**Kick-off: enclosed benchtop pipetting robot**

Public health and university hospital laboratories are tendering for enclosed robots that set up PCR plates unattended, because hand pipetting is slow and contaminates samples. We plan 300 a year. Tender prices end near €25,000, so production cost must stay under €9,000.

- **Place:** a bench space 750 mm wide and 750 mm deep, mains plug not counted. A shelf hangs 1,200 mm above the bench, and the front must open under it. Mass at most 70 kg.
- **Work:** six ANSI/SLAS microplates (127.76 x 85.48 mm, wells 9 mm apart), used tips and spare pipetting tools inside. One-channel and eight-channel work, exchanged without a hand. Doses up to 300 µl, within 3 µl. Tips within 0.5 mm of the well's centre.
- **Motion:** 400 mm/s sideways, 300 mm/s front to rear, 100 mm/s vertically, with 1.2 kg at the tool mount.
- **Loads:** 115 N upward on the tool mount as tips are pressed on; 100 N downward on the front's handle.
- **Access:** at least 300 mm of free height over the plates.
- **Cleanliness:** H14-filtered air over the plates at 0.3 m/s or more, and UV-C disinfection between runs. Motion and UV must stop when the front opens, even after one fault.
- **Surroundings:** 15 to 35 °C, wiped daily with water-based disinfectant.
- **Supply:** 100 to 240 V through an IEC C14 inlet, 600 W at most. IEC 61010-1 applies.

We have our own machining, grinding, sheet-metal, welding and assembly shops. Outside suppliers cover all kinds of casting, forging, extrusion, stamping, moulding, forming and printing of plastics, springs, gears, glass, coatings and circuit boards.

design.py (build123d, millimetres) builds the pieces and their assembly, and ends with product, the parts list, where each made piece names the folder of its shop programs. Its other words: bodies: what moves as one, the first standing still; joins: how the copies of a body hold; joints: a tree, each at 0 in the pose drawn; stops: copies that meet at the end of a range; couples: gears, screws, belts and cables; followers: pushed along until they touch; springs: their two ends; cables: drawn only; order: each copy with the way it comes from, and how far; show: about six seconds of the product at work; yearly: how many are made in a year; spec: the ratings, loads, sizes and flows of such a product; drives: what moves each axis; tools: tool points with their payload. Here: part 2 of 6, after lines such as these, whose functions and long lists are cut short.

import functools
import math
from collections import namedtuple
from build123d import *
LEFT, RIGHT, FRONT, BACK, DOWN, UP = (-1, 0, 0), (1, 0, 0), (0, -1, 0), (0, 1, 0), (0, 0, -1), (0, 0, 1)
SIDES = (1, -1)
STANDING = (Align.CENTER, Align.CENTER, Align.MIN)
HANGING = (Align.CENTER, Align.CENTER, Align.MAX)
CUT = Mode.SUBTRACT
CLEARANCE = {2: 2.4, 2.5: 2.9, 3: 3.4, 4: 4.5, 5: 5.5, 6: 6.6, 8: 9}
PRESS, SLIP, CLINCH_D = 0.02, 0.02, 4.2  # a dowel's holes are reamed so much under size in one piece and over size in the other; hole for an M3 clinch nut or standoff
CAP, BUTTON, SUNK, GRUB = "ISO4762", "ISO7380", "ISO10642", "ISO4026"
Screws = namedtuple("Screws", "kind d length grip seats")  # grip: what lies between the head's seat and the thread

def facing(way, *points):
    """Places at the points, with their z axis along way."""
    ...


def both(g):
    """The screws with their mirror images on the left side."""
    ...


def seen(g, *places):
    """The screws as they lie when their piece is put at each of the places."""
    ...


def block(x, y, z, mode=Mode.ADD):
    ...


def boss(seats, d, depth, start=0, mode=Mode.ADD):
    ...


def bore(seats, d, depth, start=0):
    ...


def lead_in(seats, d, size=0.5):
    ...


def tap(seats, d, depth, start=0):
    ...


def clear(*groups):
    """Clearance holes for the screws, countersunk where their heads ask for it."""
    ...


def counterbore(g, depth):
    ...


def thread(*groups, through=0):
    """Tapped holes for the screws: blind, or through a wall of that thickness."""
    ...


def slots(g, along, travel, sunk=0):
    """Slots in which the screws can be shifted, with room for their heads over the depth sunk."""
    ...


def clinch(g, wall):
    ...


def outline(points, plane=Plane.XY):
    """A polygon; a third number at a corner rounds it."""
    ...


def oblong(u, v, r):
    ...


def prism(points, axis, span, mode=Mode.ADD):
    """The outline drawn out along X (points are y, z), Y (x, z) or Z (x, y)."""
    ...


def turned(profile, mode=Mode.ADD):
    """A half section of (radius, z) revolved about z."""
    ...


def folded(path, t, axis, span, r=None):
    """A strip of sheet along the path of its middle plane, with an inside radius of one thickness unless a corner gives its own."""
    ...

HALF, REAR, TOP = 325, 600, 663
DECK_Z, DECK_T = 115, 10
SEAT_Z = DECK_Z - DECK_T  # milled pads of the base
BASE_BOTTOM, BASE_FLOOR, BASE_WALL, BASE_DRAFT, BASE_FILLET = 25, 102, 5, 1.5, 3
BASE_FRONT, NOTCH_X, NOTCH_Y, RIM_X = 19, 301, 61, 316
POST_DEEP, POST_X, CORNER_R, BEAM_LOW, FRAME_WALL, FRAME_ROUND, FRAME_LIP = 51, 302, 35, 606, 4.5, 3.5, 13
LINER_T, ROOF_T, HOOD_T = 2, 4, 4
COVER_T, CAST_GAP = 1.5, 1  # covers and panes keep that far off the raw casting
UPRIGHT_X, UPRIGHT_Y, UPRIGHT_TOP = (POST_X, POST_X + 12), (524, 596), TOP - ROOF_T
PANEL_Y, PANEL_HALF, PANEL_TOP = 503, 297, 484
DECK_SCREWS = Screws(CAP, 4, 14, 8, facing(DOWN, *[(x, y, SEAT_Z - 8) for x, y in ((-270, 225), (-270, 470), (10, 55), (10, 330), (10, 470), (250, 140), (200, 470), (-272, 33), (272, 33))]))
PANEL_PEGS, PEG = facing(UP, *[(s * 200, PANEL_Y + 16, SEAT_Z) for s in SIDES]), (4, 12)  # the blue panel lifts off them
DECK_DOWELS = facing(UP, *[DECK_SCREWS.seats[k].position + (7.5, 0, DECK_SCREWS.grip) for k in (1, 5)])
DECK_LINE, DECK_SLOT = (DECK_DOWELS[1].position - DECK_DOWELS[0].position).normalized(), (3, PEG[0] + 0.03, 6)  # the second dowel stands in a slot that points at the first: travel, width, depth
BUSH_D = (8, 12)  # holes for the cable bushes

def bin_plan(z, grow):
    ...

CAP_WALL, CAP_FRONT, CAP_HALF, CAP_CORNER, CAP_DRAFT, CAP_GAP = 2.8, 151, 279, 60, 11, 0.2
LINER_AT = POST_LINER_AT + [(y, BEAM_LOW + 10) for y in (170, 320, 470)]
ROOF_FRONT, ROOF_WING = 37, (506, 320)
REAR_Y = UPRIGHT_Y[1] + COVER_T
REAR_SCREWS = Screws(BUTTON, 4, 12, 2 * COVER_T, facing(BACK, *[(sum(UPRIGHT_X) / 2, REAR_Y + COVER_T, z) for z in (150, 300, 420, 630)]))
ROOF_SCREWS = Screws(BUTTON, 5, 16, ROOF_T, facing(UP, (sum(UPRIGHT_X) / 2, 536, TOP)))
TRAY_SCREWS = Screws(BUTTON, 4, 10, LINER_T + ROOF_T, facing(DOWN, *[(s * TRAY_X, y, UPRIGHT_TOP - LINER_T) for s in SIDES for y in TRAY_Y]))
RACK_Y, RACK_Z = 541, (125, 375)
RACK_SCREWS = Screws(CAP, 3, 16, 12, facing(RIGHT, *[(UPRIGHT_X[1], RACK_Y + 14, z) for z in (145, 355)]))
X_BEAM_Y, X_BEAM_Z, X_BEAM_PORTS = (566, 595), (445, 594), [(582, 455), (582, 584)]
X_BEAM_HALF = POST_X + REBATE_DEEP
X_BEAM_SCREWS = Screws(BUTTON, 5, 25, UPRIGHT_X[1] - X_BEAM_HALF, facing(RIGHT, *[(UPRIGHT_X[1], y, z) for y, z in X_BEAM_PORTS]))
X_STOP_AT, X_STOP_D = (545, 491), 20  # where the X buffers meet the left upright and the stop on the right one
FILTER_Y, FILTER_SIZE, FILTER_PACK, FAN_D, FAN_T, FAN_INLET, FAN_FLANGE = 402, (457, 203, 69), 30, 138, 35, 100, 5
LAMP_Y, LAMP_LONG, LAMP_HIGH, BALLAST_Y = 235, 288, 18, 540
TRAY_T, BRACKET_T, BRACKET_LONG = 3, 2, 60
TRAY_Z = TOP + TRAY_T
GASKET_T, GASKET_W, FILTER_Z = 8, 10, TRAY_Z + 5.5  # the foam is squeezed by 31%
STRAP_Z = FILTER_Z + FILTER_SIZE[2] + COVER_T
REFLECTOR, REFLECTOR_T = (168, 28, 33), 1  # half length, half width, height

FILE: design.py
REFLECTOR_SCREWS = Screws(BUTTON, 3, 5, REFLECTOR_T, facing(UP, *[(s * 110, LAMP_Y + t * (REFLECTOR[1] + 7), TRAY_Z + REFLECTOR_T) for s in SIDES for t in SIDES]))
REFLECTOR_HOLES = [facing((s, 0, 0), (s * (REFLECTOR[0] + REFLECTOR_T / 2), LAMP_Y, TRAY_Z + LAMP_HIGH))[0] for s in SIDES]
CAP_BRACKET_AT = [place for s in SIDES for place in (Pos(s * 150, CAP_FRONT, TOP), Location((s * (CAP_HALF + 0.1), 245, TOP), (0, 0, s * 90)))]
CAP_SCREWS = Screws(BUTTON, 3, 12, ROOF_T + TRAY_T, facing(DOWN, (0, 20, -ROOF_T)))
STRAP_SCREWS = Screws(BUTTON, 3, 5, COVER_T, facing(UP, *[(s * (FILTER_SIZE[0] / 2 + 12), FILTER_Y + t * 55, TRAY_Z + COVER_T) for s in SIDES for t in SIDES]))
FAN_AT, FAN_HOLES = Pos(0, FILTER_Y, STRAP_Z - COVER_T), [Rot(0, 0, 45 + 90 * k) * Pos(60, 0, 0) for k in range(4)]
FAN_SCREWS = seen(Screws(BUTTON, 3, 6, COVER_T, FAN_HOLES), FAN_AT * Pos(0, 0, COVER_T))
LAMP_SCREWS = Screws(BUTTON, 3, 6, 2.5, facing(UP, *[(s * (LAMP_LONG / 2 + 14), LAMP_Y, TRAY_Z + 2.5) for s in SIDES]))
BALLAST_SCREWS = Screws(BUTTON, 3, 6, 2.5, facing(UP, *[(s * 70, BALLAST_Y, TRAY_Z + 2.5) for s in SIDES]))
ON_TRAY = (STRAP_SCREWS, LAMP_SCREWS, BALLAST_SCREWS, REFLECTOR_SCREWS)
CAP_CABLE_HOLE = facing(UP, (205, 556, TRAY_Z))


def filter_plan(inset, r):
    x, y = (w / 2 - inset for w in FILTER_SIZE[:2])
    return oblong((-x, x), (FILTER_Y - y, FILTER_Y + y), r)


def cap_openings():
    """The windows for lamp and clean air and the holes for the cables and the cap's screws, through tray and roof."""
    prism(oblong((-LAMP_LONG / 2 + 10, LAMP_LONG / 2 - 10), (LAMP_Y - 20, LAMP_Y + 20), 6), "Z", (TOP - ROOF_T, TRAY_Z), CUT)
    prism(filter_plan(GASKET_W, 6), "Z", (TOP - ROOF_T, TRAY_Z), CUT)
    bore(CAP_CABLE_HOLE, BUSH_D[1], ROOF_T + TRAY_T)
    clear(seen(CAP_SCREWS, *CAP_BRACKET_AT))


def make_roof():
    x, (y, wing), end = POST_X - 0.5, ROOF_WING, UPRIGHT_Y[1] - 0.5
    with BuildPart() as roof:
        prism([(-x, ROOF_FRONT, 2), (x, ROOF_FRONT, 2), (x, y, 2), (wing, y, 2), (wing, end, 4), (-wing, end, 4), (-wing, y, 2), (-x, y, 2)], "Z", (TOP - ROOF_T, TOP))
        cap_openings()
        clear(both(ROOF_SCREWS), TRAY_SCREWS)
        for g in ON_TRAY:  # room for the screws' tips
            bore(g.seats, 4, g.grip + TRAY_T + ROOF_T)
    return roof.part


def make_cap_tray():
    x, y = CAP_HALF - 9, CAP_FRONT + 9
    with BuildPart() as tray:
        prism(oblong((-x, x), (y, 588), CAP_CORNER - 9), "Z", (TOP, TRAY_Z))
        cap_openings()
        thread(TRAY_SCREWS, *ON_TRAY, through=TRAY_T)
    return tray.part


def make_cap_bracket():
    draft, low, high = math.radians(CAP_DRAFT), TRAY_T + BRACKET_T / 2, 24
    along_wall = lambda z: ((CAP_WALL + BRACKET_T / 2 + 0.05) / math.cos(draft) + z * math.tan(draft), z)
    with BuildPart() as bracket:
        folded([along_wall(high), along_wall(low), (28, low)], BRACKET_T, "X", (-BRACKET_LONG / 2, BRACKET_LONG / 2))
        clinch(CAP_SCREWS, BRACKET_T)
    return bracket.part


def make_filter_strap():
    (x, y), low, high = [w / 2 + 0.3 + COVER_T / 2 for w in FILTER_SIZE[:2]], TRAY_Z + COVER_T / 2, STRAP_Z - COVER_T / 2
    with BuildPart() as strap:
        folded([(-x - 17, low), (-x, low), (-x, high), (x, high), (x, low), (x + 17, low)], COVER_T, "Y", (FILTER_Y - y + 4, FILTER_Y + y - 4))
        folded([(FILTER_Y - y, high - 14), (FILTER_Y - y, high), (FILTER_Y + y, high), (FILTER_Y + y, high - 14)], COVER_T, "X", (-20, 20))
        bore(facing(UP, (0, FILTER_Y, STRAP_Z)), FAN_INLET, COVER_T)
        clear(STRAP_SCREWS, FAN_SCREWS)
    return strap.part


def make_reflector():
    """Shields the cap from the lamp, and shuts the lamp's window so that no air goes round the filter."""
    (x, y, high), t = REFLECTOR, REFLECTOR_T
    low, top = TRAY_Z + t / 2, TRAY_Z + high - t / 2
    with BuildPart() as reflector:
        folded([(LAMP_Y + u, z) for u, z in ((-y - 13, low), (-y, low), (-y, top), (y, top), (y, low), (y + 13, low))], t, "X", (2 * t - x, x - 2 * t))
        folded([(-x, TRAY_Z + 0.5), (-x, top), (x, top), (x, TRAY_Z + 0.5)], t, "Y", (LAMP_Y - y + 2 * t, LAMP_Y + y - 2 * t))
        bore(REFLECTOR_HOLES, BUSH_D[0], t)
        clear(REFLECTOR_SCREWS)
    return reflector.part


def make_gasket():
    with BuildPart() as gasket:
        prism(filter_plan(0, 1), "Z", (TRAY_Z, TRAY_Z + GASKET_T))
        prism(filter_plan(GASKET_W, 6), "Z", (TRAY_Z, TRAY_Z + GASKET_T), CUT)
    return gasket.part


def make_filter():
    w, d, h = FILTER_SIZE
    with BuildPart() as cassette:
        Box(w, d, h, align=STANDING)
        chamfer(cassette.edges().group_by(Axis.Z)[-1], 1.5)
        block((8 - w / 2, w / 2 - 8), (8 - d / 2, d / 2 - 8), (FILTER_PACK, h), CUT)
        with Locations((0, 0, FILTER_PACK)), GridLocations(14, 1, 31, 1):
            Box(5, d - 20, 20, align=HANGING, mode=CUT)
    return cassette.part


def make_fan():
    with BuildPart() as fan:
        turned([(FAN_INLET / 2, 0), (FAN_D / 2, 0), (FAN_D / 2, -FAN_FLANGE), (FAN_INLET / 2, -FAN_FLANGE)])
        turned([(0, 0), (21, 0), (21, 2 - FAN_T), (FAN_D / 2 - 2, 2 - FAN_T), (FAN_D / 2 - 2, -FAN_T), (0, -FAN_T)])
        with PolarLocations(FAN_INLET / 4 + 10, 4):
            Box(FAN_INLET / 2 - 16, 4, 2, align=HANGING)
        with PolarLocations(FAN_D / 2 - 17, 9), Locations(Location((0, 0, -FAN_T), (0, 0, 50))):
            Box(34, 1.5, FAN_T - FAN_FLANGE - 2, align=STANDING)
        bore(FAN_HOLES, 3, FAN_FLANGE)
    return fan.part


def make_lamp():
    with BuildPart() as lamp:
        turned([(0, -LAMP_LONG / 2 - 5), (3, -LAMP_LONG / 2 - 5), (3, -LAMP_LONG / 2), (8, -LAMP_LONG / 2), (8, LAMP_LONG / 2), (3, LAMP_LONG / 2), (3, LAMP_LONG / 2 + 5), (0, LAMP_LONG / 2 + 5)])
    return lamp.part


def make_lamp_holder():
    with BuildPart() as holder:
        prism([(-9, 0), (9, 0), (9, LAMP_HIGH + 9, 8), (-9, LAMP_HIGH + 9, 8)], "X", (0, 8))
        block((8, 20), (-9, 9), (0, 2.5))
        bore(facing(LEFT, (0, 0, LAMP_HIGH)), 6, 5)
        bore(facing(UP, (14, 0, 2.5)), 3.4, 2.5)
    return holder.part


def make_ballast():
    with BuildPart() as ballast:
        prism(oblong((-76, 76), (-14, 14), 3), "Z", (0, 2.5))
        block((-62, 62), (-14, 14), (2.5, 22))
        bore(facing(UP, (-70, 0, 2.5), (70, 0, 2.5)), 3.4, 2.5)
    return ballast.part


# ---------------------------------------------------------------- deck
PLATE, PLATE_CORNER, PLATE_FLANGE = (127.76, 85.48), 3.18, 2.41  # ANSI/SLAS 1 and 3 microplate: footprint, corner radius, short flange
PIN_D, PIN_HIGH, PIN_SHANK, DECK_FRONT = 7, 15, 4, 15
PLACE_X, PLACE_Y = (-53, 105), (99, 225, 351)  # front left corner of each position
PLACES = [(x, y) for x in PLACE_X for y in PLACE_Y]
PIN_OFF = PIN_D / 2
PIN_AT = [(x + u, y + v) for x, y in PLACES for u, v in ((-PIN_OFF, 7), (-PIN_OFF, PLATE[1] - 9), (5, PLATE[1] + PIN_OFF), (PLATE[0] - 5, PLATE[1] + PIN_OFF))] + [(-155, 258), (-103, 258)]
# The clips are drawn as they sit on a plate's corner. Free, the front leg stands CLIP_FREE degrees further out, 2.5 into the corner at 1.1 N/mm:
# it presses plates of every standard corner radius (1.6 to 4.8) on their pins with 2 to 3.5 N, and its nose lies under the lowest flange (2.03).
CLIP_T, CLIP_W, CLIP_BACK, CLIP_HIGH, CLIP_R = 0.25, 10, 5.5, 15, 1
CLIP_LEAN, CLIP_FREE, CLIP_TURN_BACK = 13, 10, 15  # degrees
CLIP_NOSE = (-(math.sqrt(2) - 1) * PLATE_CORNER - 0.2, 1.6)  # along the plate's diagonal from its sharp corner, and above the deck
CLIP_AT = [Location((x + PLATE[0], y, DECK_Z), (0, 0, -45)) for x, y in PLACES]
CLIP_SCREWS = Screws(BUTTON, 3, 6, CLIP_T, facing(UP, (CLIP_BACK + 5.5, 0, CLIP_T)))
STAND_X, STAND_Y, POST_SPAN, POST_D, POST_HIGH = (-125, -74), 383, 100, 10, 114
POST_AT = [(x, STAND_Y + s * POST_SPAN / 2) for x in STAND_X for s in SIDES]
REFERENCE_AT, STUD = (262, 424), 6
LOCATING_PIN = [(0, -7), (PIN_SHANK / 2 - 0.4, -7), (PIN_SHANK / 2 + 0.015, -6.2), (PIN_SHANK / 2 + 0.015, 0), (PIN_D / 2, 0), (PIN_D / 2, 8), (1.5, PIN_HIGH), (0, PIN_HIGH)]
STUD_END = [(0, -9.5), (STUD / 2 - 0.6, -9.5), (STUD / 2, -8.9), (STUD / 2, -1.5), (STUD / 2 - 0.6, -1.5), (STUD / 2 - 0.6, 0)]
POST_PINS = (3, 4)  # the rear post of a stand has the thicker pin, so a tool hangs one way round only
TOOL_POST, KEYED_POST = (STUD_END + [(POST_D / 2, 0), (POST_D / 2, POST_HIGH), (d / 2, POST_HIGH), (d / 2, POST_HIGH + 4), (d / 2 - 0.4, POST_HIGH + 5), (0, POST_HIGH + 5)] for d in POST_PINS)
POST_KEY_HOLE = facing(RIGHT, (POST_D / 2, 0, POST_HIGH - 18))
REFERENCE_PIN = STUD_END + [(7, 0), (7, 7), (5, 8), (3, 76), (0, 76)]
BIN_HIGH, BIN_WALL, BIN_DRAFT, BIN_FOOT, BIN_RIM = 142, 2, 2, (200, 126), 6


def make_deck():
    near, far, end = POST_X - CAST_GAP, RIM_X - CAST_GAP, PANEL_Y - COVER_T - 0.5
    with BuildPart() as deck:
        prism([(-near, DECK_FRONT, 2), (near, DECK_FRONT, 2), (near, NOTCH_Y + 4, 6.5), (far, NOTCH_Y + 4, 2), (far, end, 2), (-far, end, 2), (-far, NOTCH_Y + 4, 2), (-near, NOTCH_Y + 4, 6.5)], "Z", (SEAT_Z, DECK_Z))
        extrude(bin_plan(SEAT_Z, 0), amount=DECK_T, dir=UP, mode=CUT)
        bore(facing(UP, *[(x, y, DECK_Z) for x, y in PIN_AT]), PIN_SHANK, 8)
        bore(facing(UP, *[(x, y, DECK_Z) for x, y in POST_AT + [REFERENCE_AT]]), STUD, DECK_T)
        thread(seen(CLIP_SCREWS, *CLIP_AT), through=DECK_T)
        bore(DECK_DOWELS[:1], PEG[0] + SLIP, 0, -DECK_SLOT[2])
        with BuildSketch(Plane(DECK_DOWELS[1].position, x_dir=DECK_LINE, z_dir=UP)):
            SlotCenterToCenter(*DECK_SLOT[:2])
        extrude(amount=DECK_SLOT[2], mode=CUT)
        tap([seat * Pos(0, 0, -DECK_SCREWS.grip) for seat in DECK_SCREWS.seats], 4, 7.1)
    return deck.part


def make_locating_pin():
    with BuildPart() as pin:
        turned(LOCATING_PIN)
    return pin.part


def stand_post(profile):
    with BuildPart() as post:
        turned(profile)
        bore(POST_KEY_HOLE, 3.5, POST_D)
    return post.part


def make_tool_post():
    return stand_post(TOOL_POST)


def make_keyed_post():
    return stand_post(KEYED_POST)


def make_reference_pin():
    with BuildPart() as pin:
        turned(REFERENCE_PIN)
    return pin.part


def make_clip():
    towards = lambda degrees, long: Vector(long, 0).rotate(Axis.Z, degrees)
    half, r = (90 + CLIP_LEAN + CLIP_TURN_BACK) / 2, CLIP_R + CLIP_T / 2
    nose = Vector(CLIP_NOSE) + (CLIP_R + CLIP_T, 0) + towards(180 - CLIP_LEAN + half, r / math.cos(math.radians(half)))
    end = nose + towards(CLIP_TURN_BACK, r * math.tan(math.radians(half)) + 1.5)
    top = (nose.X + (CLIP_HIGH - nose.Y) * math.tan(math.radians(CLIP_LEAN)), CLIP_HIGH)
    with BuildPart() as clip:
        folded([(CLIP_BACK + 10, CLIP_T / 2), (CLIP_BACK, CLIP_T / 2), (CLIP_BACK, CLIP_HIGH), top, (nose.X, nose.Y), (end.X, end.Y)], CLIP_T, "Y", (-CLIP_W / 2, CLIP_W / 2), r=CLIP_R)
        clear(CLIP_SCREWS)
    return clip.part


def bin_body(inset, low, high):
    ring = lambda z: outline(oblong(*[(-g, g) for g in (w / 2 - inset + z * math.tan(math.radians(BIN_DRAFT)) for w in BIN_FOOT)], 18 - inset), Plane.XY.offset(z))
    with BuildPart() as body:
        loft([ring(low), ring(high)])
        if low < BIN_HIGH / 2:
            fillet(body.edges().group_by(Axis.Z)[0], 8 - inset)
    return body.part


def make_bin():
    with BuildPart() as tub:
        add(bin_body(0, 0, BIN_HIGH))
        add(bin_body(-BIN_RIM, BIN_HIGH - BIN_WALL, BIN_HIGH))
        fillet(tub.faces().filter_by(Plane.XY).sort_by(Axis.Z)[-2].inner_wires()[0].edges(), 1)
        add(bin_body(BIN_WALL, BIN_WALL, BIN_HIGH + 1), mode=CUT)
        fillet(tub.faces().sort_by(Axis.Z)[-1].inner_wires()[0].edges(), 1 + BIN_WALL)
    return tub.part


BIN_RING_D, BIN_RING_R, BIN_RING_GAP = 5, 20, 1  # the wire hoop that holds a bag on the bin's rim
BIN_RING = [w + BIN_RIM + 2 * BIN_HIGH * math.tan(math.radians(BIN_DRAFT)) for w in BIN_FOOT]


def make_bin_ring():
    x, y = BIN_RING[0] / 2, BIN_RING[1] / 2
    with BuildPart() as hoop:
        with BuildLine():
            FilletPolyline((BIN_RING_GAP / 2, -y), (x, -y), (x, y), (-x, y), (-x, -y), (-BIN_RING_GAP / 2, -y), radius=BIN_RING_R)
        with BuildSketch(Plane((BIN_RING_GAP / 2, -y, 0), z_dir=RIGHT)):
            Circle(BIN_RING_D / 2)
        sweep()
    return hoop.part


def make_microplate():
    with BuildPart() as plate:
        prism(oblong((0, PLATE[0]), (0, PLATE[1]), PLATE_CORNER), "Z", (0, PLATE_FLANGE))
        prism(oblong((2, PLATE[0] - 2), (2, PLATE[1] - 2), 2), "Z", (PLATE_FLANGE, 14.4))
        with Locations((PLATE[0] / 2, PLATE[1] / 2, 14.4)), GridLocations(9, 9, 12, 8):
            Cylinder(3.4, 11, align=HANGING, mode=CUT)
    return plate.part


def make_foot():
    with BuildPart() as foot:
        turned([(0, 0), (28, 0), (29, 2), (29, 6), (24, 9), (7, 13), (7, 17), (4, 17), (4, 46), (0, 46)])
    return foot.part


def make_nut(d, insert=0):
    flats, high = {3: (5.5, 2.4), 4: (7, 3.2), 5: (8, 4.7), 8: (13, 6.8)}[d]
    with BuildPart() as nut:
        with BuildSketch():
            RegularPolygon(flats / 2, 6, major_radius=False)
            Circle(d / 2, mode=CUT)
        extrude(amount=high)
        if insert:
            turned([(d / 2, high), (flats / 2 - 0.25, high), (flats / 2 - 0.8, high + insert), (d / 2, high + insert)])
    return nut.part


def make_clinch_nut():
    with BuildPart() as nut:
        turned([(1.5, -0.9), (CLINCH_D / 2, -0.9), (CLINCH_D / 2, 0), (3.15, 0), (3.15, 1.5), (1.5, 1.5)])
    return nut.part


# The tablet hangs flat beside the right pane, as only 88 of the bench's 750 are left beside the robot. Its holder's screws enter the lugs that take the liner's screws from inside.
TABLET_SIZE, TABLET_SCREEN, TABLET_MIDDLE = (205, 178, 16), (157, 129), (245, 539)
TABLET_HOLDER = (2, 0.5, 20, 10)  # sheet, play before and behind the tablet, height of the lip and of the end tabs
TABLET_AT = Plane((HALF + TABLET_HOLDER[0] + TABLET_HOLDER[1] + TABLET_SIZE[2], *TABLET_MIDDLE), x_dir=UP, z_dir=RIGHT).location
TABLET_HOLDER_SCREWS = Screws(SUNK, 3, 8, TABLET_HOLDER[0], facing(RIGHT, *[(HALF + TABLET_HOLDER[0], y, z) for y, z in LINER_AT[-3:-1]]))


def make_tablet():
    long, wide, t = TABLET_SIZE
    with BuildPart() as case:
        prism([(-wide / 2, -long / 2, 6), (wide / 2, -long / 2, 22), (wide / 2, long / 2, 22), (-wide / 2, long / 2, 6)], "Z", (-t, 0))
        chamfer(case.edges().group_by(Axis.Z)[0], 5)
        fillet(case.edges().group_by(Axis.Z)[-1], 2)
        screen_glass(1, CUT)
    return case.part


def make_tablet_holder():
    (long, wide, deep), (middle, height), (t, play, lip, tab) = TABLET_SIZE, TABLET_MIDDLE, TABLET_HOLDER
    back, front = HALF + t / 2, HALF + 1.5 * t + deep + 2 * play
    low, end = height - wide / 2 - t / 2, long / 2 + 1 + t / 2
    with BuildPart() as holder:
        folded([(back, BEAM_LOW + 20), (back, low), (front, low), (front, low + lip)], t, "Y", (middle - end + 4, middle + end - 4))
        folded([(middle - end, low + tab), (middle - end, low), (middle + end, low), (middle + end, low + tab)], t, "X", (back + 5, front - 5))
        clear(TABLET_HOLDER_SCREWS)
    return holder.part


def screen_glass(room=0, mode=Mode.ADD):
    long, wide = (size / 2 + room for size in TABLET_SCREEN)
    block((-wide - 4, wide - 4), (-long, long), (-1.5, 0), mode)


def make_tablet_screen():
    with BuildPart() as glass:
        screen_glass()
    return glass.part


def make_cord_plug():  # IEC 60320 C13
    with BuildPart() as plug:
        prism([(-11.5, 0, 2), (11.5, 0, 2), (11.5, 11), (7, 16), (-7, 16), (-11.5, 11)], "Y", (0, 19))
        loft([outline(oblong((-w, w), (0, h), 3), Plane.XZ.offset(y)) for y, w, h in ((0, 14, 19), (14, 13, 18), (30, 7, 14))], ruled=True)
        for k in range(5):
            boss(facing(BACK, (0, -30 - 5 * k, 7)), 8, 2)
            boss(facing(BACK, (0, -32 - 5 * k, 7)), 12 - 0.6 * k, 3)
    return plug.part


# ---------------------------------------------------------------- electronics behind the blue panel
BOARD_T, STANDOFF_HIGH = 1.6, 8
AXIS_BOARD, AXIS_HOLES, MAIN_BOARD, MAIN_HOLES = (60, 44), (52, 36), (100, 70), (92, 62)
AXIS_SOCKETS = {"bus a": (-24, 0), "bus b": (24, 0), "motor": (2, 17.5), "switch": (-14, 17.5)}
HEAD_SOCKETS = {"bus": (-24, 0), "ejector": (-13, -18), "piston": (0, -18), "lock": (13, -18), "level": (-14, 18), "home": (-1, 18), "chip": (12, 18)}
MAIN_SOCKETS = {"supply": (43, -10), "computer": (-45, 0), "x": (-25, 28), "arm": (25, 28), "ballast": (-5, 29), "fan": (5, 29), "right hood": (-20, -30), "left hood": (20, -30)}
CARD_SIZE, CARD_SHIFT, CARD_MOUNT = (64, 68), -9, (21, 29)
BRIDGES_AT, BRIDGE_PITCH, GAP_PAD = (2, 7), 16, (24, 12, 7.5)  # an axis board's bridges give their heat through vias and a soft pad to the card plate
CARD_SCREWS = Screws(BUTTON, 3, 5, COVER_T, facing(UP, *[(s * CARD_MOUNT[0], CARD_MOUNT[1], COVER_T) for s in SIDES]))
on_rack = lambda x, z, lift=0: Plane((x, RACK_Y + lift, z), x_dir=LEFT, z_dir=BACK).location
SUPPLY_AT, MAIN_AT, COMPUTER_AT, X_CARD_AT = on_rack(-160, 200), on_rack(40, 200, -COVER_T), on_rack(200, 200), on_rack(170, 320)
SUPPLY_SIZE, COMPUTER_SIZE = (225, 124, 41), (110, 80, 28)
SUPPLY_SCREWS = Screws(BUTTON, 4, 6, COVER_T, facing(DOWN, *[(s * 75, t * 25, -COVER_T) for s in SIDES for t in SIDES]))
COMPUTER_SCREWS = Screws(BUTTON, 4, 6, COVER_T, facing(DOWN, *[(s * 40, t * 25, -COVER_T) for s in SIDES for t in SIDES]))
on_rear = lambda x, z: Plane((x, REAR_Y + COVER_T, z), x_dir=LEFT, z_dir=BACK).location
INLET_AT, PORTS_AT, INLET_CUT, PORTS_CUT = on_rear(-250, 310), on_rear(245, 290), (27.5, 47.5), (27.5, 30)
SOCKET_SCREWS = Screws(BUTTON, 3, 8, 3 + COVER_T, facing(UP, (-20, 0, 3), (20, 0, 3)))
# The earth stud: the inlet's tag lies on the tray under a nut of its own; the five leads that go on have a tag each, fanned out under a second nut.
EARTH_AT, EARTH_NUT_HIGH, EARTH_TURNS = on_rack(-250, 350), 3.2, (210, 300, 150, 345, 45, 100)  # inlet, supply, rear panel, base, left and right upright
EARTH_SCREWS = Screws(BUTTON, 4, 16, COVER_T + 1, [EARTH_AT * Pos(0, 0, -COVER_T) * Rot(180, 0, 0)])
STUD_TAGS = [EARTH_AT * Location((0, 0, k + EARTH_NUT_HIGH * (k > 0)), (0, 0, turn)) for k, turn in enumerate(EARTH_TURNS)]
STUD_NUTS = [EARTH_AT * Pos(0, 0, z) for z in (1, len(EARTH_TURNS) + EARTH_NUT_HIGH)]
BOND_SCREWS = Screws(BUTTON, 4, 8, COVER_T + 1, [on_rear(-210, 350)])
SHELF_X, SHELF_Z, LOOP_Y, RIBBON_Z = (-130, 200), 380, 521, 2.4  # the shelf on which the arm's ribbon rolls; a ribbon's height in its clip


def posts(holes, shift=0, z=0):
    return facing(UP, *[(s * holes[0] / 2, shift + t * holes[1] / 2, z) for s in SIDES for t in SIDES])


BOARD_SCREWS = Screws(CAP, 3, 6, BOARD_T, posts(AXIS_HOLES, CARD_SHIFT, STANDOFF_HIGH + BOARD_T))
MAIN_SCREWS = Screws(CAP, 3, 6, BOARD_T, posts(MAIN_HOLES, 0, STANDOFF_HIGH + BOARD_T))


def make_rack():
    x, y = POST_X - COVER_T / 2, RACK_Y - COVER_T / 2
    with BuildPart() as rack:
        folded([(-x, y + 24), (-x, y), (x, y), (x, y + 24)], COVER_T, "Z", RACK_Z)
        folded([(y, RACK_Z[1] - 10), (y, SHELF_Z - COVER_T / 2), (LOOP_Y - 12, SHELF_Z - COVER_T / 2)], COVER_T, "X", SHELF_X)
        clear(seen(SUPPLY_SCREWS, SUPPLY_AT), seen(COMPUTER_SCREWS, COMPUTER_AT), EARTH_SCREWS)
        clinch(both(RACK_SCREWS), COVER_T)
        clinch(seen(CARD_SCREWS, X_CARD_AT), COVER_T)
        bore([MAIN_AT * seat for seat in posts(MAIN_HOLES, 0, COVER_T)], CLINCH_D, COVER_T)
    return rack.part


def make_rear_panel():
    x, tab = HALF - 4, PANEL_HALF
    with BuildPart() as panel:
        prism([(-x, TOP, 2), (-x, DECK_Z + CAST_GAP, 2), (-tab, DECK_Z + CAST_GAP, 2), (-tab, BASE_FLOOR + CAST_GAP, 2), (tab, BASE_FLOOR + CAST_GAP, 2), (tab, DECK_Z + CAST_GAP, 2), (x, DECK_Z + CAST_GAP, 2), (x, TOP, 2)], "Y", (REAR_Y, REAR_Y + COVER_T))
        with BuildSketch(Plane(on_rear(0, 0))):
            with Locations((160, 200), (0, 410)), GridLocations(12, 1, 16, 1):
                SlotOverall(60, 4, rotation=90)
        extrude(amount=-COVER_T, mode=CUT)
        for place, (w, h) in ((INLET_AT, INLET_CUT), (PORTS_AT, PORTS_CUT)):
            extrude(outline(oblong((-w / 2, w / 2), (-h / 2, h / 2), 1), Plane(place)), amount=COVER_T, dir=FRONT, mode=CUT)
        bore(both(REAR_SCREWS).seats, CLEARANCE[4], COVER_T)
        clear(seen(SOCKET_SCREWS, INLET_AT, PORTS_AT), BOND_SCREWS)
    return panel.part


def make_card_plate():
    with BuildPart() as plate:
        prism(oblong(*[(-w / 2, w / 2) for w in CARD_SIZE], 3), "Z", (0, COVER_T))
        clear(CARD_SCREWS)
        bore(facing(UP, (0, CARD_MOUNT[1], COVER_T)), 6, COVER_T)
        bore(posts(AXIS_HOLES, CARD_SHIFT, COVER_T), CLINCH_D, COVER_T)
    return plate.part


def make_gap_pad():
    with BuildPart() as pad:
        Box(*GAP_PAD, align=STANDING)
    return pad.part


def bare_board(size, holes):
    with BuildPart() as board:
        Box(*size, BOARD_T, align=STANDING)
        bore(posts(holes, 0, BOARD_T), 3.2, BOARD_T)
    return board.part


def make_axis_board():
    return bare_board(AXIS_BOARD, AXIS_HOLES)


def make_head_board():
    return bare_board(AXIS_BOARD, AXIS_HOLES)


def make_main_board():
    return bare_board(MAIN_BOARD, MAIN_HOLES)

def ring(inner, outer, high):
    with BuildPart() as piece:
        turned([(inner / 2, 0), (outer / 2, 0), (outer / 2, high), (inner / 2, high)])
    return piece.part


def make_supply():
    w, d, h = SUPPLY_SIZE
    with BuildPart() as supply:
        Box(w, d, h, align=STANDING)
        block((w / 2 - 17, w / 2), (-d / 2, d / 2), (14, h), CUT)
        with Locations((w / 2 - 8, 0, 14)), GridLocations(1, 9.5, 1, 9):
            Cylinder(3.5, 4, align=STANDING)
        bore(facing(UP, (-60, 0, h)), 58, 3)
        with Locations((30, 0, h)), GridLocations(9, 1, 10, 1):
            Box(4, 90, 2, align=HANGING, mode=CUT)
        thread(SUPPLY_SCREWS, through=5)
    return supply.part


def make_computer():
    w, d, h = COMPUTER_SIZE
    with BuildPart() as computer:
        Box(w, d, h, align=STANDING)
        with Locations((0, 0, h)), GridLocations(10, 1, 10, 1):
            Box(5, d, 6, align=HANGING, mode=CUT)
        thread(COMPUTER_SCREWS, through=6)
    return computer.part


def panel_socket(cut, mouths):
    with BuildPart() as socket:
        prism(oblong((-25, 25), (-cut[1] / 2 - 2, cut[1] / 2 + 2), 6), "Z", (0, 3))
        prism(oblong(*[(0.2 - w / 2, w / 2 - 0.2) for w in cut], 2), "Z", (-24, 0))
        for w, h, y, deep in mouths:
            block((-w / 2, w / 2), (y - h / 2, y + h / 2), (3 - deep, 3), CUT)
        bore(SOCKET_SCREWS.seats, 3.4, 3)
    return socket.part


def make_inlet():  # IEC 60320 C14
    return panel_socket(INLET_CUT, [(24, 16, -13.5, 17), (22, 6, 0.3, 1), (20, 13, 14, 1)])


def make_ports():  # RJ45 and USB A
    return panel_socket(PORTS_CUT, [(12, 9, -6, 14), (12.5, 5, 8, 10)])


def make_bush(d):
    with BuildPart() as bush:
        turned([(d / 2 - 1, -6.5), (d / 2 - 0.4, -6.5), (d / 2 + 0.15, -5.5), (d / 2 + 0.15, 0), (d / 2 + 1.5, 0), (d / 2 + 1.5, 1), (d / 2 - 1, 1)])
    return bush.part


def make_earth_tag():
    with BuildPart() as tag:
        prism(oblong((-4, 14), (-4, 4), 3), "Z", (0, 1))
        bore(facing(UP, (0, 0, 1)), 4.3, 1)
    return tag.part


def make_ribbon_clip():
    with BuildPart() as clip:
        Box(14, 11.8, 4, align=STANDING)
        block((-7, 7), (-5.2, 5.2), (RIBBON_Z - 0.9, RIBBON_Z + 0.9), CUT)
    return clip.part


# ---------------------------------------------------------------- bought drive parts
Motor = namedtuple("Motor", "side long pitch thread deep pilot boss shaft reach")
X_MOTOR, Y_MOTOR = Motor(56.4, 56, 47.14, 0, 5, 38.1, 1.6, 8, 21), Motor(42.3, 48, 31, 3, 4.5, 22, 2, 5, 24)  # NEMA 23 and 17
Z_MOTOR, PISTON_MOTOR = Motor(42.3, 40, 31, 3, 4.5, 22, 2, 5, 24), Motor(28, 45, 23, 2.5, 3.5, 22, 2, 5, 12)  # NEMA 17 and 11
Rail = namedtuple("Rail", "wide high pitch top gap block_wide block_long along across deep")
X_RAIL, Y_RAIL, Z_RAIL = Rail(15, 10, 40, 16, 4, 32, 58.8, 25, 25, 4), Rail(15, 10, 40, 16, 4, 32, 42.1, 20, 25, 4), Rail(12, 8, 25, 13, 3, 27, 45.4, 20, 20, 3.5)  # miniature 15 and 12
RAIL_SINK, RAIL_HOLES, FLAT = 4.5, 11, 0.5
LEDGE = 2  # one rail of each axis is pushed against a milled ledge so high and wide
Belt = namedtuple("Belt", "pitch wide back land tooth root tip first second teeth")  # teeth of the motor's pulley, the other pulley and the belt
X_BELT, Y_BELT = Belt(3, 15, 0.8, 0.38, 1.15, 1.8, 1, 20, 20, 370), Belt(3, 9, 0.8, 0.38, 1.15, 1.8, 1, 16, 16, 316)  # HTD 3M
Z_BELT = Belt(2, 6, 0.38, 0.25, 0.7, 1.2, 0.6, 40, 20, 72)  # GT2
HUB_LONG = 5
# The buffers stand along the travel. A run into them at top speed, with the motor pushing, squeezes X's (150 N/mm) by 3.8 and Y's (110 N/mm) by 2.3;
# the blocks then are still on their rails, and the covers 1 or more off the case.
Buffer = namedtuple("Buffer", "d high thread stud")
X_BUFFER, Y_BUFFER = Buffer(20, 15, 6, 18), Buffer(15, 10, 4, 8)
CLAMP_TEETH, CLAMP_TOP, CLAMP_SQUEEZE = 9, 4.2, 0.1  # a toothed plate presses each belt into the channel of its lock, without play; heights from the pitch line


def corners(pitch, z):
    return [(s * pitch / 2, t * pitch / 2, z) for s in SIDES for t in SIDES]


def make_motor_case(m):
    square = [(-m.side / 2, m.side / 2)] * 2
    with BuildPart() as case:
        block(*square, (-m.long, 0))
        chamfer(case.edges().filter_by(Axis.Z), m.side / 12)
        for z in (-m.long / 6, -m.long * 0.8):  # seams between stator and end caps
            with BuildSketch(Plane.XY.offset(z)):
                Rectangle(m.side + 1, m.side + 1)
                Rectangle(m.side - 0.8, m.side - 0.8, mode=CUT)
            extrude(amount=-0.5, mode=CUT)
        Cylinder(m.pilot / 2, m.boss, align=STANDING)
        bore(facing(UP, (0, 0, m.boss)), m.shaft + 0.1, m.long - 4)
        bore(facing(UP, *corners(m.pitch, 0)), m.thread or 5.1, m.deep)
        if not m.thread:
            bore(facing(UP, *corners(m.pitch, 0)), 9.8, m.long, m.deep)
    return case.part


def make_shaft(d, inside, reach, flat):
    with BuildPart() as shaft:
        turned([(0, -inside), (d / 2, -inside), (d / 2, reach - 0.3), (d / 2 - 0.3, reach), (0, reach)])
        block((d / 2 - FLAT, d), (-d, d), (reach - flat, reach), CUT)
    return shaft.part


def make_motor_shaft(m):
    return make_shaft(m.shaft, m.long - 7, m.reach, m.reach - 3)


def rail_bar(rail, long, play=0, mode=Mode.ADD):
    w, n, h = rail.wide / 2 + play, rail.wide * 0.42 + play, rail.high
    half = [(w, -play), (w, h * 0.45), (n, h * 0.58), (n, h * 0.68), (w, h * 0.8), (w, h + play)]
    prism(half + [(-y, z) for y, z in half[::-1]], "X", (-long / 2, long / 2), mode)


def rail_screws(rail):
    grip = rail.high - RAIL_SINK
    return Screws(CAP, 3, 10 if grip > 4 else 8, grip, facing(UP, *[(rail.pitch * (k - RAIL_HOLES // 2), 0, grip) for k in range(RAIL_HOLES)]))


def block_screws(rail, length, grip):
    return Screws(CAP, 3, length, grip, facing(UP, *[(s * rail.along / 2, t * rail.across / 2, rail.top + grip) for s in SIDES for t in SIDES]))


def make_rail(rail, long):
    with BuildPart() as bar:
        rail_bar(rail, long)
        bore(rail_screws(rail).seats, 6, 0, -RAIL_SINK)
        bore(rail_screws(rail).seats, 3.5, rail.high)
    return bar.part


def make_rail_block(rail):
    with BuildPart() as carriage:
        block((7.5 - rail.block_long / 2, rail.block_long / 2 - 7.5), (-rail.block_wide / 2, rail.block_wide / 2), (rail.gap, rail.top))
        block((-rail.block_long / 2, rail.block_long / 2), (0.5 - rail.block_wide / 2, rail.block_wide / 2 - 0.5), (rail.gap, rail.top - 0.5))
        rail_bar(rail, rail.block_long, 0.05, CUT)
        bore(block_screws(rail, 0, 0).seats, 3, rail.deep)
    return carriage.part


def belt_radii(b):
    return b.first * b.pitch / math.tau, b.second * b.pitch / math.tau


def belt_span(b):
    """Distance between the pulleys' axes, and the slant of the runs."""
    r1, r2 = belt_radii(b)
    span = (b.teeth - (b.first + b.second) / 2) * b.pitch / 2
    for _ in range(8):
        slant = math.asin((r1 - r2) / span)
        span = (b.teeth * b.pitch - r1 * (math.pi + 2 * slant) - r2 * (math.pi - 2 * slant)) / 2 / math.cos(slant)
    return span, slant


def make_belt(b):
    (r1, r2), (span, a) = belt_radii(b), belt_span(b)
    run, wrap = span * math.cos(a), r2 * (math.pi - 2 * a)

    def point(s, h):  # s along the pitch line from the top of the first pulley, h outside it
        if s < run:
            return (r1 + h) * math.sin(a) + s * math.cos(a), (r1 + h) * math.cos(a) - s * math.sin(a)
        if s < run + wrap:
            return span + (r2 + h) * math.sin(a + (s - run) / r2), (r2 + h) * math.cos(a + (s - run) / r2)
        if s < 2 * run + wrap:
            return span + (r2 + h) * math.sin(a) - (s - run - wrap) * math.cos(a), -(r2 + h) * math.cos(a) - (s - run - wrap) * math.sin(a)
        return (r1 + h) * math.sin(math.pi - a + (s - 2 * run - wrap) / r1), (r1 + h) * math.cos(math.pi - a + (s - 2 * run - wrap) / r1)

    with BuildPart() as belt:
        with BuildLine(Plane.XY.offset(-b.wide / 2)) as back:
            ends = [point(s, b.back) for s in (0, run, run + wrap, 2 * run + wrap)]
            Line(ends[0], ends[1])
            ThreePointArc(ends[1], (span + r2 + b.back, 0), ends[2])
            Line(ends[2], ends[3])
            ThreePointArc(ends[3], (-r1 - b.back, 0), ends[0])
        inside = [(*point((k + 0.5) * b.pitch + u, h), -b.wide / 2) for k in range(b.teeth) for u, h in belt_tooth(b)]
        extrude(Face(back.wire(), [Wire.make_polygon(inside)]), amount=b.wide, dir=UP)
    return belt.part


def belt_tooth(b, play=0):
    return [(-b.root / 2 - play, -b.land - play / 4), (-b.tip / 2 - play, -b.land - b.tooth - play), (b.tip / 2 + play, -b.land - b.tooth - play), (b.root / 2 + play, -b.land - play / 4)]


def pulley_place(b, second=False):
    """Where a pulley stands in its belt's frame, turned so that its grooves take the teeth."""
    (r1, r2), (span, a) = belt_radii(b), belt_span(b)
    turn = math.pi / 2 - a - (b.pitch / 2 - span * math.cos(a) % b.pitch) / r2 if second else math.pi / 2 - a + b.pitch / 2 / r1
    return Location((span * second, 0, 0), (0, 0, math.degrees(turn)))


def toothed_wheel(b, teeth):
    r, face = teeth * b.pitch / math.tau, b.wide + 1
    groove = lambda k: [((r + h) * math.cos((k * b.pitch + u) / r), (r + h) * math.sin((k * b.pitch + u) / r)) for u, h in belt_tooth(b, 0.08)]
    prism([p for k in range(teeth) for p in groove(k)], "Z", (-face / 2, face / 2))
    boss(facing(UP, (0, 0, face / 2 + 1), (0, 0, -face / 2)), 2 * r + 4, 1)


def pulley_screw(b, d):
    return Screws(GRUB, 3, 4, 0, facing(RIGHT, (d / 2 - FLAT + 4, 0, -b.wide / 2 - 1.5 - HUB_LONG / 2)))


def make_pulley(b, teeth, d):
    with BuildPart() as pulley:
        toothed_wheel(b, teeth)
        boss(facing(UP, (0, 0, -b.wide / 2 - 1.5)), d + 8, HUB_LONG)
        Cylinder(d / 2, 60, mode=CUT)
        bore(pulley_screw(b, d).seats, 3, 5, -1)
    return pulley.part


def make_idler(b):
    with BuildPart() as idler:
        toothed_wheel(b, b.second)
        Cylinder(4.03, 60, mode=CUT)
    return idler.part


def make_idler_axle(b, below):
    half = b.wide / 2 + 1.75
    with BuildPart() as axle:
        turned([(2.6, -below), (5, -below), (5, -half), (4, -half), (4, half), (5, half), (5, half + 0.75), (2.6, half + 0.75)])
    return axle.part


def clamp_place(b, tooth):
    """On the pitch line of the belt's first run, at that tooth from the motor's pulley, with z the way the teeth point."""
    return Pos((tooth + 0.5) * b.pitch, belt_radii(b)[0], 0) * Rot(90, 0, 0)


def clamp_screws(b, d, length):
    return Screws(CAP, d, length, CLAMP_TOP, facing(UP, *[(0, s * (b.wide / 2 + d), CLAMP_TOP) for s in SIDES]))


def make_belt_clamp(b, g):
    half, wide = CLAMP_TEETH * b.pitch / 2, b.wide / 2 + 2 * g.d
    grooves = [((k - CLAMP_TEETH // 2) * b.pitch + u, -h - CLAMP_SQUEEZE) for k in range(CLAMP_TEETH) for u, h in belt_tooth(b)]
    with BuildPart() as plate:
        prism([(-half, CLAMP_TOP), (-half, grooves[0][1]), *grooves, (half, grooves[0][1]), (half, CLAMP_TOP)], "Y", (-wide, wide))
        clear(g)
    return plate.part


def belt_channel(b, place):
    with Locations(place):
        Box(2 * CLAMP_TEETH * b.pitch, b.wide + 0.6, 2 * b.back, mode=CUT)


def make_buffer(b):
    with BuildPart() as buffer:
        turned([(0, -b.stud), (b.thread / 2, -b.stud), (b.thread / 2, 0), (b.d / 2, 0), (b.d / 2, b.high), (0, b.high)])
    return buffer.part


SWITCH_SCREWS = Screws(BUTTON, 3, 8, 2.5, facing(UP, (8, 0, 2.5)))
FLAG_D, FLAG_LONG = 3, 16


def make_end_switch():
    with BuildPart() as switch:
        block((-3, 3), (-6.5, 6.5), (0, 10))
        block((-3, 3), (-2.5, 2.5), (4, 10), CUT)
        block((3, 12), (-4.5, 4.5), (0, 2.5))
        clear(SWITCH_SCREWS)
    return switch.part


def make_dowel(d, long):
    with BuildPart() as dowel:
        Cylinder(d / 2, long, align=STANDING)
        chamfer(dowel.edges().filter_by(GeomType.CIRCLE), d / 10)
    return dowel.part


# ---------------------------------------------------------------- X axis, in the case's frame
X_RANGE, Y_RANGE, Z_RANGE = (-262, 112), (-290, 52), (-205, 12)
X_RAIL_Z, X_RAIL_LONG, X_BLOCK_X, X_FACE, X_WALL = (475, 575), 445, 18.5, X_BEAM_Y[0], 7
on_beam = lambda x, z: Plane((x, X_FACE, z), x_dir=RIGHT, z_dir=FRONT).location
X_RAIL_AT = [on_beam(X_BLOCK_X + sum(X_RANGE) / 2, z) for z in X_RAIL_Z]
X_BLOCK_AT = [on_beam(X_BLOCK_X, z) for z in X_RAIL_Z]
X_LEDGE_Z, LEDGE_END = X_RAIL_Z[1] - X_RAIL.wide / 2, POST_X - 1
X_RAIL_SCREWS = seen(rail_screws(X_RAIL), *X_RAIL_AT)
X_SWITCH_AT = on_beam(X_BLOCK_X + X_RANGE[0], sum(X_RAIL_Z) / 2) * Rot(0, 0, 180)
X_DRIVE, X_PLATE_T, X_BELT_Y = (256, 419), 6, 578
X_BELT_AT = Plane((X_DRIVE[0], X_BELT_Y, X_DRIVE[1]), x_dir=LEFT, z_dir=BACK).location
X_MOTOR_AT = X_BELT_AT * Pos(0, 0, X_FACE - X_PLATE_T - X_BELT_Y)
X_IDLER_X = X_DRIVE[0] - belt_span(X_BELT)[0]
X_MOTOR_SCREWS = seen(Screws(CAP, 4, 10, X_MOTOR.deep, facing(DOWN, *corners(X_MOTOR.pitch, -X_MOTOR.deep))), X_MOTOR_AT)
X_PLATE_SCREWS = Screws(CAP, 4, 12, X_PLATE_T, [on_beam(X_DRIVE[0] + s * 24, z) * Pos(0, 0, X_PLATE_T) for s in SIDES for z in (480, 500)])
X_TENSION_SCREWS = Screws(BUTTON, 4, 12, X_PLATE_T, [on_beam(X_IDLER_X + s * 13, 452) * Pos(0, 0, X_PLATE_T) for s in SIDES])
X_IDLER_SCREWS = Screws(CAP, 5, 35, 22 + X_PLATE_T, facing(BACK, (X_IDLER_X, X_BELT_Y + 10, X_DRIVE[1])))


def x_beam_section():
    (y0, y1), (z0, z1) = X_BEAM_Y, X_BEAM_Z
    with BuildSketch(Plane.YZ) as section:
        add(outline([(y0, z0), (y1, z0, 2), (y1, z1, 2), (y0, z1), (y0, X_LEDGE_Z), (y0 - LEDGE, X_LEDGE_Z), (y0 - LEDGE, X_LEDGE_Z - LEDGE), (y0, X_LEDGE_Z - LEDGE)]))
        for z in ((z0 + 4, (z0 + z1) / 2 - 12), ((z0 + z1) / 2 - 8, z1 - 4)):
            add(outline(oblong((y0 + X_WALL, y1 - 4), z, 1)), mode=CUT)
        for y, z in X_BEAM_PORTS:
            add(outline(oblong((y - 5, y + 5), (z - 8, z + 5) if z < z0 + 20 else (z - 5, z + 8), 2)))
    return section.sketch


def make_x_beam():
    with BuildPart() as beam:
        extrude(x_beam_section(), amount=X_BEAM_HALF, both=True)
        for s in SIDES:
            block((s * LEDGE_END, s * X_BEAM_HALF), (X_FACE - LEDGE, X_FACE), X_BEAM_Z, CUT)
        thread(X_RAIL_SCREWS, X_PLATE_SCREWS, X_TENSION_SCREWS, seen(SWITCH_SCREWS, X_SWITCH_AT), through=X_WALL)
        thread(both(X_BEAM_SCREWS))
    return beam.part


def make_x_motor_plate():
    x, z = X_DRIVE
    with BuildPart() as plate:
        prism(oblong((x - 32, x + 32), (z - 32, 508), 4), "Y", (X_FACE - X_PLATE_T, X_FACE))
        bore([X_MOTOR_AT], X_MOTOR.pilot + 0.1, 0, -X_PLATE_T)
        lead_in([X_MOTOR_AT * Rot(180, 0, 0)], X_MOTOR.pilot + 0.1)
        thread(X_MOTOR_SCREWS, through=X_PLATE_T)
        clear(X_PLATE_SCREWS)
    return plate.part


def make_x_idler_plate():
    with BuildPart() as plate:
        prism(oblong((X_IDLER_X - 22, X_IDLER_X + 22), (X_DRIVE[1] - 10, 458), 4), "Y", (X_FACE - X_PLATE_T, X_FACE))
        slots(X_TENSION_SCREWS, RIGHT, 6)
        clear(X_IDLER_SCREWS)
    return plate.part


# ---------------------------------------------------------------- arm: origin on the Y rail's seat, at the case's front
ARM = Pos(46, 0, 551)
IN_ARM = ARM.inverse()
ARM_Y, ARM_Z, ARM_LEFT, ARM_RIGHT, ARM_LIP, WEB_T, SIDE_T = (25, 540), (-40, 76), -79, 22, 44, 6, 2
BEAM_FRONT, BEAM_BOTTOM, BEAM_PORTS = 31, -38, [(-68, -33), (-68, 71), (10, 71), (17.5, -33)]
WINDOW_Y, WINDOW_HALF = (46, 515), 22
BEAM_LEFT, BOX_WALL, HATCH_Y, HATCH_Z, HATCH_R = ARM_LEFT + 3.5, 2.5, (388, 534), (-27, 65), 10  # the beam is a closed box, with a hatch for motor and board
LIP_NOTCH, Y_LEDGE_Z, TROUGH_Z = (66, 40), -Y_RAIL.wide / 2, -28  # the cover's lip is cut back for the Z screw's nut
X_CARRIAGE_T, Y_RAIL_LONG, Y_BLOCK_Y, Y_BELT_X, Y_DRIVE = 10, 446, (356, 406), 11, (504, 47)
on_web = lambda y, z: Plane((0, y, z), x_dir=BACK, z_dir=RIGHT).location
Y_RAIL_AT = on_web((sum(Y_BLOCK_Y) + sum(Y_RANGE)) / 2, 0)
Y_BLOCK_AT = [on_web(y, 0) for y in Y_BLOCK_Y]
Y_RAIL_SCREWS = seen(rail_screws(Y_RAIL), Y_RAIL_AT)
Y_FLAG_AT = on_web(416, 25) * Pos(0, 0, 5)
Y_SWITCH_AT = on_web(Y_FLAG_AT.position.Y + Y_RANGE[1], Y_FLAG_AT.position.Z)
Y_BELT_AT = Plane((Y_BELT_X, *Y_DRIVE), x_dir=FRONT, z_dir=RIGHT).location
Y_MOTOR_AT = Y_BELT_AT * Pos(0, 0, -WEB_T - Y_BELT_X)
Y_IDLER_Y = Y_DRIVE[0] - belt_span(Y_BELT)[0]
Y_MOTOR_SCREWS = seen(Screws(CAP, 3, 10, WEB_T, facing(UP, *corners(Y_MOTOR.pitch, WEB_T))), Y_MOTOR_AT)
Y_IDLER_SCREWS = Screws(BUTTON, 5, 30, 24, facing(RIGHT, (Y_BELT_X + 7, Y_IDLER_Y, Y_DRIVE[1])))  # its low head passes behind the side plate as the belt is tensioned
Y_CARD_AT = Plane((-WEB_T, 429, 6), x_dir=FRONT, z_dir=LEFT).location
ARM_SCREWS = Screws(BUTTON, 5, 20, X_CARRIAGE_T, facing(BACK, *[(x, ARM_Y[1] + X_CARRIAGE_T, z) for x, z in BEAM_PORTS]))
ARM_DOWELS = facing(BACK, *[(-WEB_T / 2, ARM_Y[1], z) for z in (-25, 60)])
X_BLOCK_SCREWS = seen(block_screws(X_RAIL, 10, 6.5), *[IN_ARM * place for place in X_BLOCK_AT])
X_FLAG_AT = IN_ARM * on_beam(X_BLOCK_X, sum(X_RAIL_Z) / 2) * Pos(0, 0, 6)
X_CLAMP_AT, Y_CLAMP_AT = IN_ARM * X_BELT_AT * clamp_place(X_BELT, 69), Y_BELT_AT * clamp_place(Y_BELT, 40)
X_CLAMP_SCREWS, Y_CLAMP_SCREWS = clamp_screws(X_BELT, 3, 10), clamp_screws(Y_BELT, 2.5, 8)
LOCK_HALF, LOCK_PITCH, X_LOCK_TOP, Y_LOCK_LEG = CLAMP_TEETH * X_BELT.pitch / 2, 16, -108, (10, 24)
X_LOCK_X, Y_LOCK_Y = ([middle - LOCK_HALF, middle + LOCK_HALF] for middle in (X_CLAMP_AT.position.X, Y_CLAMP_AT.position.Y))
X_LOCK_SCREWS = Screws(CAP, 4, 20, X_CARRIAGE_T, facing(FRONT, *[(X_CLAMP_AT.position.X + s * LOCK_PITCH / 2, ARM_Y[1], -115) for s in SIDES]))
X_BUFFER_EDGES = (-POST_X + X_BUFFER.high - X_RANGE[0] - ARM.position.X, ARM_RIGHT + SIDE_T)
X_BUFFER_AT = [IN_ARM * facing((-s, 0, 0), (ARM.position.X + x, *X_STOP_AT))[0] for s, x in zip(SIDES, X_BUFFER_EDGES)]
X_STOP_LONG = POST_X - ARM.position.X - X_BUFFER_EDGES[1] - X_BUFFER.high - X_RANGE[1]
SIDE_SCREWS = Screws(SUNK, 3, 8, SIDE_T, facing(RIGHT, *[(ARM_RIGHT + SIDE_T, y, z) for y in (38, 280, 515) for z in (-34, 72)]))
LID_SCREWS = Screws(BUTTON, 3, 5, COVER_T, facing(UP, *[(-40, y, ARM_Z[1] + COVER_T) for y in (170, 330, 455)]))
ARM_CABLE_HOLES, ARM_CABLE_ENTRY = facing(LEFT, (-WEB_T, 488, 16)) + facing(RIGHT, (0, 272, -22)), facing(DOWN, (-40, LOOP_Y, BEAM_BOTTOM))
Y_CARRIAGE_Y, Y_CARRIAGE_OUT, Y_CARRIAGE_HALF, Y_CARRIAGE_TOP = (341, 435), 25, 21, 35
Y_STOP_Z, Y_STOP_T, Y_STOP_HIGH, Y_BUFFER_X, Y_LUG = (17, Y_CARRIAGE_TOP), 9, 19.5, 14, 10  # each Y buffer stands on a block on the web, and meets a lug of the carriage
Y_STOP_AT = [on_web(y + end - s * (Y_BUFFER.high + Y_STOP_T / 2), sum(Y_STOP_Z) / 2) * Rot(0, 0, 90 - 90 * s) for s, y, end in zip(SIDES, Y_CARRIAGE_Y, Y_RANGE)]
Y_BUFFER_SEAT = facing(RIGHT, (Y_STOP_T / 2, 0, Y_BUFFER_X))[0]
Y_STOP_SCREWS = Screws(BUTTON, 3, 25, Y_STOP_HIGH, facing(UP, *[(0, s * 5.5, Y_STOP_HIGH) for s in SIDES]))
TAIL_X, TAIL_Y, TAIL_Z, Y_LOOP_X, Y_LOOP_Y = 11, (443, 459), (0, 12), 16, 487  # the ribbon rolls behind the carriage, from the trough up to the carriage's tail
Y_BLOCK_SCREWS = seen(block_screws(Y_RAIL, 8, 5), *Y_BLOCK_AT)
Y_LOCK_SCREWS = Screws(SUNK, 3, 10, 5, facing(RIGHT, *[(ARM_RIGHT - 1, Y_CLAMP_AT.position.Y + s * LOCK_PITCH / 2, 29) for s in SIDES]))
GUIDE_WALL = 4
Z_GUIDE_SCREWS = Screws(CAP, 4, 12, GUIDE_WALL, facing(RIGHT, *[(Y_CARRIAGE_OUT + GUIDE_WALL, Y_BLOCK_Y[0], z) for z in (-9, 0, 9)]))
Z_GUIDE_DOWELS = facing(RIGHT, *[(Y_CARRIAGE_OUT, Y_BLOCK_Y[0], s * 16.5) for s in SIDES])
Z_CARD_AT = Plane((Y_CARRIAGE_OUT, 409, -CARD_MOUNT[1]), x_dir=BACK, z_dir=RIGHT).location


def y_beam_section():
    low, high, wall, port = BEAM_BOTTOM, ARM_Z[1], BEAM_LEFT + BOX_WALL, BEAM_PORTS[0][0] + 4.5
    ledge = [(0, Y_LEDGE_Z - LEDGE), (LEDGE, Y_LEDGE_Z - LEDGE), (LEDGE, Y_LEDGE_Z), (0, Y_LEDGE_Z)]
    with BuildSketch(Plane.XZ) as section:
        add(outline([(BEAM_LEFT, low), (ARM_RIGHT, low), (ARM_RIGHT, TROUGH_Z), (9, TROUGH_Z, 1), (9, low + 7, 1), (0, low + 7, 1), *ledge, (0, high - 7, 1), (ARM_RIGHT, high - 7), (ARM_RIGHT, high), (BEAM_LEFT, high)]))
        add(outline([(wall, low + 10, 1), (port, low + 10, 2), (port, low + 3.5, 1), (-WEB_T, low + 3.5, 1), (-WEB_T, high - 3.5, 1), (port, high - 3.5, 1), (port, high - 10, 2), (wall, high - 10, 1)]), mode=CUT)
        x, z = BEAM_PORTS[2]
        add(outline(oblong((x - 4.5, x + 4.5), (z - 5, z + 4.5), 2)))
    return section.sketch


def make_y_beam():
    with BuildPart() as beam:
        extrude(y_beam_section().moved(Pos(0, BEAM_FRONT, 0)), amount=ARM_Y[1] - BEAM_FRONT, dir=BACK)
        thread(Y_RAIL_SCREWS, seen(SWITCH_SCREWS, Y_SWITCH_AT), seen(CARD_SCREWS, Y_CARD_AT), seen(Y_STOP_SCREWS, *Y_STOP_AT), through=WEB_T)
        thread(LID_SCREWS, through=3.5)
        thread(ARM_SCREWS, SIDE_SCREWS)
        bore(ARM_DOWELS, 3 + SLIP, 6)
        prism(oblong(HATCH_Y, HATCH_Z, HATCH_R), "X", (BEAM_LEFT, BEAM_LEFT + BOX_WALL), CUT)
        clear(Y_MOTOR_SCREWS)
        bore(seen(Y_CLAMP_SCREWS, Y_CLAMP_AT).seats, 4.8, -20, Y_CLAMP_AT.position.Z + CLAMP_TOP - ARM_Z[1])  # ways for the driver to the belt's clamp
        bore([on_web(*Y_DRIVE)], Y_MOTOR.pilot + 0.1, WEB_T)
        for hole, d in zip(ARM_CABLE_HOLES, BUSH_D):
            bore([hole], d, WEB_T)
        bore(ARM_CABLE_ENTRY, BUSH_D[1], 3.5)
        with BuildSketch(Plane(on_web(Y_IDLER_Y, Y_DRIVE[1]))):
            SlotCenterToCenter(6, CLEARANCE[5])
        extrude(amount=-WEB_T, mode=CUT)
    return beam.part


def make_x_carriage():
    y, (left, right), z = (ARM_Y[1], ARM_Y[1] + X_CARRIAGE_T), X_BUFFER_EDGES, X_BUFFER_AT[0].position.Z
    with BuildPart() as carriage:
        prism([(ARM_LEFT + 2, ARM_Z[1], 3), (ARM_LEFT + 2, z + 19, 3), (left, z + 13, 6.5), (left, z - 12, 3), (-50, -98, 10), (X_LOCK_X[0] - 4, -122, 4), (right, -122, 4), (right, ARM_Z[1], 3)], "Y", y)
        counterbore(X_BLOCK_SCREWS, 3.5)
        clear(ARM_SCREWS, X_LOCK_SCREWS)
        bore(ARM_DOWELS, 3 - PRESS, 0, -X_CARRIAGE_T)
        tap(X_BUFFER_AT, X_BUFFER.thread, X_BUFFER.stud + 2)
        bore([X_FLAG_AT], FLAG_D - PRESS, 0, -30)
    return carriage.part
